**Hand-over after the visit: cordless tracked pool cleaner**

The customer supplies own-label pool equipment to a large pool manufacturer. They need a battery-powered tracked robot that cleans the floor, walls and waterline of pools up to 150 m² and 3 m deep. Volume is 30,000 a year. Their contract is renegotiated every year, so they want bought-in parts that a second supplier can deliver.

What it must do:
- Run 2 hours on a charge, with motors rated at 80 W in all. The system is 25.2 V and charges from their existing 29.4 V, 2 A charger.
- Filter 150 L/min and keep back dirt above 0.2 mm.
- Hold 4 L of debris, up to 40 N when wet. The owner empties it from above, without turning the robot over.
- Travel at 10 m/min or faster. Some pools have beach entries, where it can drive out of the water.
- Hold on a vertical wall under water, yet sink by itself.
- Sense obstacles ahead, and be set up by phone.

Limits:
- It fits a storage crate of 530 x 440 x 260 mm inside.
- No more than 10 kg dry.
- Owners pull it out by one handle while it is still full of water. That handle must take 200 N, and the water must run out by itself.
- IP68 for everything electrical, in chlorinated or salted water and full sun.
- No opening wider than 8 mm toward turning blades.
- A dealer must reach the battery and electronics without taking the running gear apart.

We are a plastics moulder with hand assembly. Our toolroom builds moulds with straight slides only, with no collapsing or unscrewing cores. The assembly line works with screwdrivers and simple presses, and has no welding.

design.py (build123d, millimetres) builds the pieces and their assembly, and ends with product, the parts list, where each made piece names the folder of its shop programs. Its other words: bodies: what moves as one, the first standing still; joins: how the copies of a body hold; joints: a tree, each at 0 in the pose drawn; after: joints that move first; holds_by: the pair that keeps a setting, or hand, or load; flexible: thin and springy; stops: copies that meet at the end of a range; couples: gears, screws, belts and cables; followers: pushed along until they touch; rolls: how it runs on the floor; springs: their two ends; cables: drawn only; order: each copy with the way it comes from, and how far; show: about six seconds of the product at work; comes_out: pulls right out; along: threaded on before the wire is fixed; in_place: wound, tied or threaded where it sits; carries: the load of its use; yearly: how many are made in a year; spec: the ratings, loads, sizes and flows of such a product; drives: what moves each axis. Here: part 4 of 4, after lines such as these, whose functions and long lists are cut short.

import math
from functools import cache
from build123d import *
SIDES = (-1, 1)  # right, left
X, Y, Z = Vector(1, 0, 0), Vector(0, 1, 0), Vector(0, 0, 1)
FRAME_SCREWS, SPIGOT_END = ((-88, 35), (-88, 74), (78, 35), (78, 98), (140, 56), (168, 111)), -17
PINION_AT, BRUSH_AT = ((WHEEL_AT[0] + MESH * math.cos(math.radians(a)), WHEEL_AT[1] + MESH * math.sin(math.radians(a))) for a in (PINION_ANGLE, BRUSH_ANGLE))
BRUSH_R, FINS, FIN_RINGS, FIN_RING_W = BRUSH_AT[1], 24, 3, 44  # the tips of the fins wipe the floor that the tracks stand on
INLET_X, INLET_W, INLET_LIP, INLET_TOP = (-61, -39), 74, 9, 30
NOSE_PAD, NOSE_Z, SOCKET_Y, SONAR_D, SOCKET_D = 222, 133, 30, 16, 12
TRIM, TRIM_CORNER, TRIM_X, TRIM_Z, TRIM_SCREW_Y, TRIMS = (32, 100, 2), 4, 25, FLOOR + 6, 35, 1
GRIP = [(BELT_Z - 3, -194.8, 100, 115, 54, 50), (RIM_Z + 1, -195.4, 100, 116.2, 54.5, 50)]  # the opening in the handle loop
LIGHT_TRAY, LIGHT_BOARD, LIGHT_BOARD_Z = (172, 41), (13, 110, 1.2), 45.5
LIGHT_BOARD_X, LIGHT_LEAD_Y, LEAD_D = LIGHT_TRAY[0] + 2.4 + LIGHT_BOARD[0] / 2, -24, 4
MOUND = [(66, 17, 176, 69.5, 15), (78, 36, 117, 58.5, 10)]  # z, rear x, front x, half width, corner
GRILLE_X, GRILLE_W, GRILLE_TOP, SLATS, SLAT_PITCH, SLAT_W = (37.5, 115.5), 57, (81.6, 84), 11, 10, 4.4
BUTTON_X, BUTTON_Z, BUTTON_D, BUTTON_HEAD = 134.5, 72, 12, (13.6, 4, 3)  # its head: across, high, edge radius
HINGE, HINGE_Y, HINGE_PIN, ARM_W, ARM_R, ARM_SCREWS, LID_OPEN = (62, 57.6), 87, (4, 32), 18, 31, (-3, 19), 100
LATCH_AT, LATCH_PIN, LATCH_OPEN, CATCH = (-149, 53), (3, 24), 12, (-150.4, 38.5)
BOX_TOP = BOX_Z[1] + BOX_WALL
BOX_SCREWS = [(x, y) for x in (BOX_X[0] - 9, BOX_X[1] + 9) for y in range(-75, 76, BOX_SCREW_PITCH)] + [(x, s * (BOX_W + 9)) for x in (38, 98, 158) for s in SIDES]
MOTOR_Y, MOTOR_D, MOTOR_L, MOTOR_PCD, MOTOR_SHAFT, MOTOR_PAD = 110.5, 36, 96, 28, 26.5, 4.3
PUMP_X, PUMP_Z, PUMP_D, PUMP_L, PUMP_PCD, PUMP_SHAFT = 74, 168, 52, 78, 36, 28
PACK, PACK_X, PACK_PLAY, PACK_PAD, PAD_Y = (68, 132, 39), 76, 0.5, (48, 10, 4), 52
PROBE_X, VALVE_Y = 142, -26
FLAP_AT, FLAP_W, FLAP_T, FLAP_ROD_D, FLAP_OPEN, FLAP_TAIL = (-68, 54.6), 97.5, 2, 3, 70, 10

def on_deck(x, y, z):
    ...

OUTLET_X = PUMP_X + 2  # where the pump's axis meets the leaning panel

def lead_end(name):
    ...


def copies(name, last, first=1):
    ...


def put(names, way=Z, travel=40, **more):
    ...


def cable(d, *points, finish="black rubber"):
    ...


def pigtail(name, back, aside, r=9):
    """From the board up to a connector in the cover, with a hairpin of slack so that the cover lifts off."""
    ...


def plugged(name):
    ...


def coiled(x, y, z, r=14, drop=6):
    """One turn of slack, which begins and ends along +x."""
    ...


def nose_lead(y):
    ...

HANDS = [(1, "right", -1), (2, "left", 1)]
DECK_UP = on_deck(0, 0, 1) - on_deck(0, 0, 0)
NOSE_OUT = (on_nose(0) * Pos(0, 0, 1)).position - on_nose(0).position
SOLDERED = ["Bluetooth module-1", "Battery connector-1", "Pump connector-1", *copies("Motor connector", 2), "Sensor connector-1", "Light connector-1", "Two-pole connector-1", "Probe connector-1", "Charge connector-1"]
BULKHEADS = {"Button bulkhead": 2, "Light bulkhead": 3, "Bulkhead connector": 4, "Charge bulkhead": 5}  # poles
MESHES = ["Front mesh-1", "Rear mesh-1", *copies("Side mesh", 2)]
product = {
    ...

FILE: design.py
    # Rails: the pack gives 25.2 V (29.4 V full), 2.5 A running, through a 7.5 A fuse and the soft-starting power transistor Q1, which the power button switches: off cuts all drives.
    # The converter U1 makes 3.3 V, 0.5 A, for controller, inertial and humidity sensors, encoders, obstacle sensor, Bluetooth module and light, from the switched rail or from the charger.
    # The charge socket feeds the pack at 29.4 V, 2 A, through a fuse, the transistor Q5 and a diode. The charger wakes the controller, which senses it, locks the drives,
    # shows the charge on the light, and turns Q5 on only while the pack's thermistor reads 0 to 45 C and the box is dry.
    # Right and left gearmotor (0.6 A rated, limited to 1.14 A, which is the wheel's peak torque) and their Hall encoders: bridges U4 and U5, one six-core lead each.
    # Pump motor (1.7 A running): transistor Q2, two leads; the controller reads the shunt R18 and stops a pump that jams or runs dry.
    # While the pump is dry, a drive that draws more than 0.6 A makes the controller rest both tracks for 30 s, so that the hull drains.
    # Water probe: pulsed analogue input, two cores. Obstacle sensor: serial port, four cores. Light board: two outputs, three cores. No motor has a brake.
    "cables": [
        cable(4, ((PACK_X, PACK[1] / 2, 50), Y), ((PACK_X, 86, 50), Y), ((72, 103, 68), Z), ((62, 103, 102), Z), ((58, 88, 118), -Y), (lead_end("battery"), -Z), finish="red rubber"),
        *[cable(2, ((PUMP_X + 3 * s, -PUMP_D / 2, 121), -Y), ((84 + 3 * s, -72, 120), (0.2, -1, 0)), ((72, -100 - 3 * s, 119), -X), (Vector(lead_end("pump")) + (0, -12 - 2 * s, 15 - 2 * s), (-0.2, 1, 0)),
                (Vector(lead_end("pump")) - Y * 2 * s, -Z), finish=f"{colour} rubber") for s, colour in zip(SIDES, ("black", "red"))],
        *[cable(3.5, ((PINION_AT[0] - MOTOR_D / 2 + 3, s * (MOTOR_Y - MOTOR_L + 3), PINION_AT[1] + 1), -X), ((108, s * 33, 96), (0, s, 0.3)), ((110, s * 58, 107), (-0.1, s, 0)), (lead_end(f"{hand} motor"), -Z)) for _, hand, s in HANDS],
        cable(2.5, ((PROBE_X, 0, BOX_TOP - 11), -Z), ((PROBE_X - 3, 0, 80), (-0.3, 0, -1)), ((PROBE_X - 13, 0, 74), -X), ((120, 0, 84), Z), ((120, 0, 96), Z), ((112, 0, 104), -X), (lead_end("probe"), -Z)),
        pigtail("button", -40, -20), pigtail("light", -42, -16), pigtail("sonar", -42, 16), pigtail("charge", -40, 20),
        # the two leads to the top have slack enough to lift it and unscrew their plugs
        cable(LEAD_D, plugged("button"), ((111, -74, 179), (0.3, 1, 0.2)), ((120, -46, 183), (0.5, 1, 0)), ((148, -31, 183), X), ((165, -16, 184), Y), ((165, 10, 184), Y), ((151, 24, 184), -X), ((136.5, 11, 187.5), (-0.2, -1, 0.6)), (on_deck(BUTTON_X, 0, BUTTON_Z - 16), Z)),
        cable(LEAD_D, plugged("light"), ((113, -40, 170), (0.6, 1, 0)), ((135, LIGHT_LEAD_Y, 168), X), *coiled(150, LIGHT_LEAD_Y, 167), ((166, LIGHT_LEAD_Y, 162), (1, 0, 0.2)),
              (on_deck(LIGHT_BOARD_X, LIGHT_LEAD_Y, LIGHT_TRAY[1] - 10), DECK_UP), (on_deck(LIGHT_BOARD_X, LIGHT_LEAD_Y, LIGHT_BOARD_Z), DECK_UP)),
        cable(LEAD_D, plugged("sonar"), ((113, 40, 170), (0.6, -1, 0)), ((138, 20, 165), (1, -0.3, -0.3)), ((168, 14, 150), (1, -0.4, -0.8)), nose_lead(0)),
        cable(LEAD_D, plugged("charge"), ((111, 74, 177), (0.3, -1, 0.1)), ((120, 46, 177), (0.5, -1, -0.1)), ((144, 32, 168), (1, -0.1, -0.5)), ((172, SOCKET_Y, 148), (1, 0, -0.8)), nose_lead(SOCKET_Y)),
    ],
    "order": [
        {"group": "board", "steps": [{"put": ["Main board-1"]}, put(SOLDERED)]},
        {"group": "box cover", "steps": [
            {"put": ["Box cover-1"]}, put("Lip seal-3"), put("Lip seal-6"), put(["Pump motor-1", "Pump shaft-1"], -Z, 90), put(copies("Pump washer", 4)), put(copies("Pump screw", 4)),
            put([f"{name}-1" for name in (*BULKHEADS, "Water probe", "Relief valve")]), put(copies("Locknut", 6), -Z)]},
        {"group": "sealed unit", "steps": [
            {"put": ["Motor box-1"]},
            *[step for n, _, s in HANDS for step in (
                put(f"Lip seal-{n}", Y * s), put(f"Lip seal-{n + 3}", Y * s), {"put": [f"Gearmotor-{n}", f"Gearmotor shaft-{n}"], "path": [[0, -s * (MOTOR_SHAFT + 1), 0], [0, 0, 70]]},
                put(copies("Motor washer", 4 * n, 4 * n - 3), Y * s), put(copies("Motor screw", 4 * n, 4 * n - 3), Y * s))],
            put("Battery pack-1", Z, 110), put(copies("Battery pad", 2), Z, 70), put("Battery tray-1", Z, 100), put(copies("Tray screw", 4), Z, 100), put("@board", Z, 60), put(copies("Board screw", 6), Z, 60),
            put("Box gasket-1"), put("@box cover", Z, 60), put(copies("Cover screw", len(BOX_SCREWS))),
            put("Impeller-1"), put("Impeller screw-1"), put("Pump duct-1", Z, 80), put(copies("Duct screw", 3), Z, 90)]},
        # basket and cover are moulded over their meshes, not put on them
        {"group": "filter", "steps": [
            {"put": MESHES}, put("Basket-1", -Z, 170), put("Inlet flap-1", Z, 150), put("Flap spring-1", Z, 150), put("Flap rod-1", Y, 220), *[put(f"Rod clip-{n}", Y * s) for n, _, s in HANDS],
            {"group": "filter cover", "steps": [{"put": ["Top mesh-1"]}, put("Basket cover-1"), put("Basket bail-1"), *[put(f"Bail pin-{n}", Y * s) for n, _, s in HANDS]]},
            put("@filter cover")]},
        {"group": "lid", "steps": [
            {"put": ["Lid-1"]}, put(copies("Hinge arm", 2), -DECK_UP), put(copies("Arm screw", 4), -DECK_UP), *[put(f"Hinge pin-{n}", Y * s) for n, _, s in HANDS],
            put("Latch spring-1", DECK_UP), {"put": ["Latch-1"], "path": [[0, 0, 3], [-3, 0, 0], [0, 0, 40]]}, put("Latch pin-1", Y, 130)]},
        {"group": "panel", "steps": [{"put": ["Top panel-1"]}, put("Power button-1", DECK_UP), put("Button nut-1", -DECK_UP)]},
        {"group": "light", "steps": [{"put": ["Light lens-1"]}, put("Light board-1", -DECK_UP), {"put": ["Potting-1"], "in_place": "poured"}]},
        {"group": "shell", "steps": [{"put": ["Shell-1"]}, put("Handle liner-1", DECK_UP), put("Visor-1", DECK_UP), put("@light", -DECK_UP, 70)]},
        {"group": "top", "steps": [
            {"put": ["@lid"]}, put("@shell", -DECK_UP, 50), {"put": ["@panel"], "path": [[0.3, 0, 3.6], [5, 0, 16], [0, 0, 30]]}, put(copies("Panel screw", 4), -DECK_UP, 70),
            put(copies("Lid plunger", 2), -DECK_UP, 70), put(copies("Lid spring", 2), -DECK_UP, 70),
            {"put": ["Latch strike-1"], "path": [list(DECK_UP.cross(Y) * -2), list(DECK_UP * -50)]}, put(copies("Strike screw", 2), -DECK_UP, 70)]},
        *[{"group": f"{hand} brush", "steps": [{"put": [f"Brush core-{n}"]}, *[put(name, Y * s, 140) for name in copies("Fin ring", FIN_RINGS * n, FIN_RINGS * (n - 1) + 1)]]} for n, hand, s in HANDS],
        {"put": ["Hull-1"]}, put(copies("Drain flap", 2), -Z), put("Basket seal-1", Z, 170), put("Brush support-1", Z, 140), put(copies("Support screw", 2), Z, 80), put("Brush pin-1", Y, 180),
        put(["Obstacle sensor-1", "Charge socket-1"], NOSE_OUT), {"put": ["Sensor nut-1", "Socket nut-1"], "path": [list(NOSE_OUT * -25), [0, 0, 70]]}, put("Socket cap-1", NOSE_OUT),
        put("Keel float-1", Z, 140), put("@sealed unit", Z, 170),
        *[put(f"@{hand} brush", Y * s, 160) for _, hand, s in HANDS],
        put("Right frame-1", -Y), put(copies("Frame screw", len(FRAME_SCREWS)), -Y, 60), put("Roller axle-1", Y, 310), put("Tail roller-1", Y, 310), put("Left frame-1", Y),
        put(copies("Frame screw", 2 * len(FRAME_SCREWS), len(FRAME_SCREWS) + 1), Y, 60), put(copies("Foot screw", 4), -Z),
        # each track is looped over its wheels before the drive wheel is pushed home
        *[put(names, Y * s, 80) for n, _, s in HANDS for names in (
            [f"Drive pinion-{n}", f"Brush gear-{n}"], [f"Pinion screw-{n}", f"Brush screw-{n}"], copies("Wheel sleeve", 2 * n, 2 * n - 1), [f"Drive wheel-{n}", f"Idler-{n}"], f"Track-{n}",
            copies("Retainer", 2 * n, 2 * n - 1), copies("Axle screw", 2 * n, 2 * n - 1), f"Side cover-{n}", f"Hub cap-{n}")],
        put(copies("Front float", 2), Z, 60), put(copies("Side float", 2), Z, 130), put("@filter", Z, 170), put("@top", Z, 90), put(copies("Shell screw", 4), -DECK_UP, 190),
        put("Grille-1", DECK_UP), put(copies("Grille screw", 4), DECK_UP),
        *[put(name, -Z) for name in copies("Trim weight", TRIMS)], put(copies("Trim screw", 2), -Z),
    ],
    # it is the tracks round these wheels that touch the floor
    "rolls": {"along": [1, 0, 0], "wheels": [[f"{hand} wheel", f"Drive wheel-{n}"] for n, hand, _ in HANDS]},
    "show": [
        {"light": True, "seconds": 0.3},
        {"move": {"impeller": 720, "flap": FLAP_OPEN}, "seconds": 0.4},
        {"move": {"roll": 450, "impeller": 3600}, "seconds": 2.3, "steady": True},
        {"move": {"impeller": 3960, "flap": 0}, "seconds": 0.3},
        {"move": {"latch": LATCH_OPEN}, "seconds": 0.4}, {"move": {"lid": LID_OPEN}, "seconds": 1}, {"move": {"bail": 90}, "seconds": 0.4}, {"move": {"basket": 170}, "seconds": 1},
    ],
    "carries": [{"on": ["Basket-1"], "newtons": 40}],  # 4 L of wet dirt
    "spec": {
        "size": [475, 395, None], "grams": 9000,
        "volts": 25.2, "watts": 80, "ip": 68, "run_hours": 2,
        "flows": [{"of": "water", "bar": 0.03, "in": [sum(INLET_X) / 2, 0, INLET_LIP + 3], "out": list(on_deck(OUTLET_X, SLAT_PITCH / 2, MOUND[1][0] - 2)), "open": {"flap": FLAP_OPEN}}],
        "loads": [{"on": "Shell-1", "newtons": 200, "way": [-1, 0, 0], "at": list(on_deck(GRIP[0][1] - 8, 0, 45))}],
    },
}
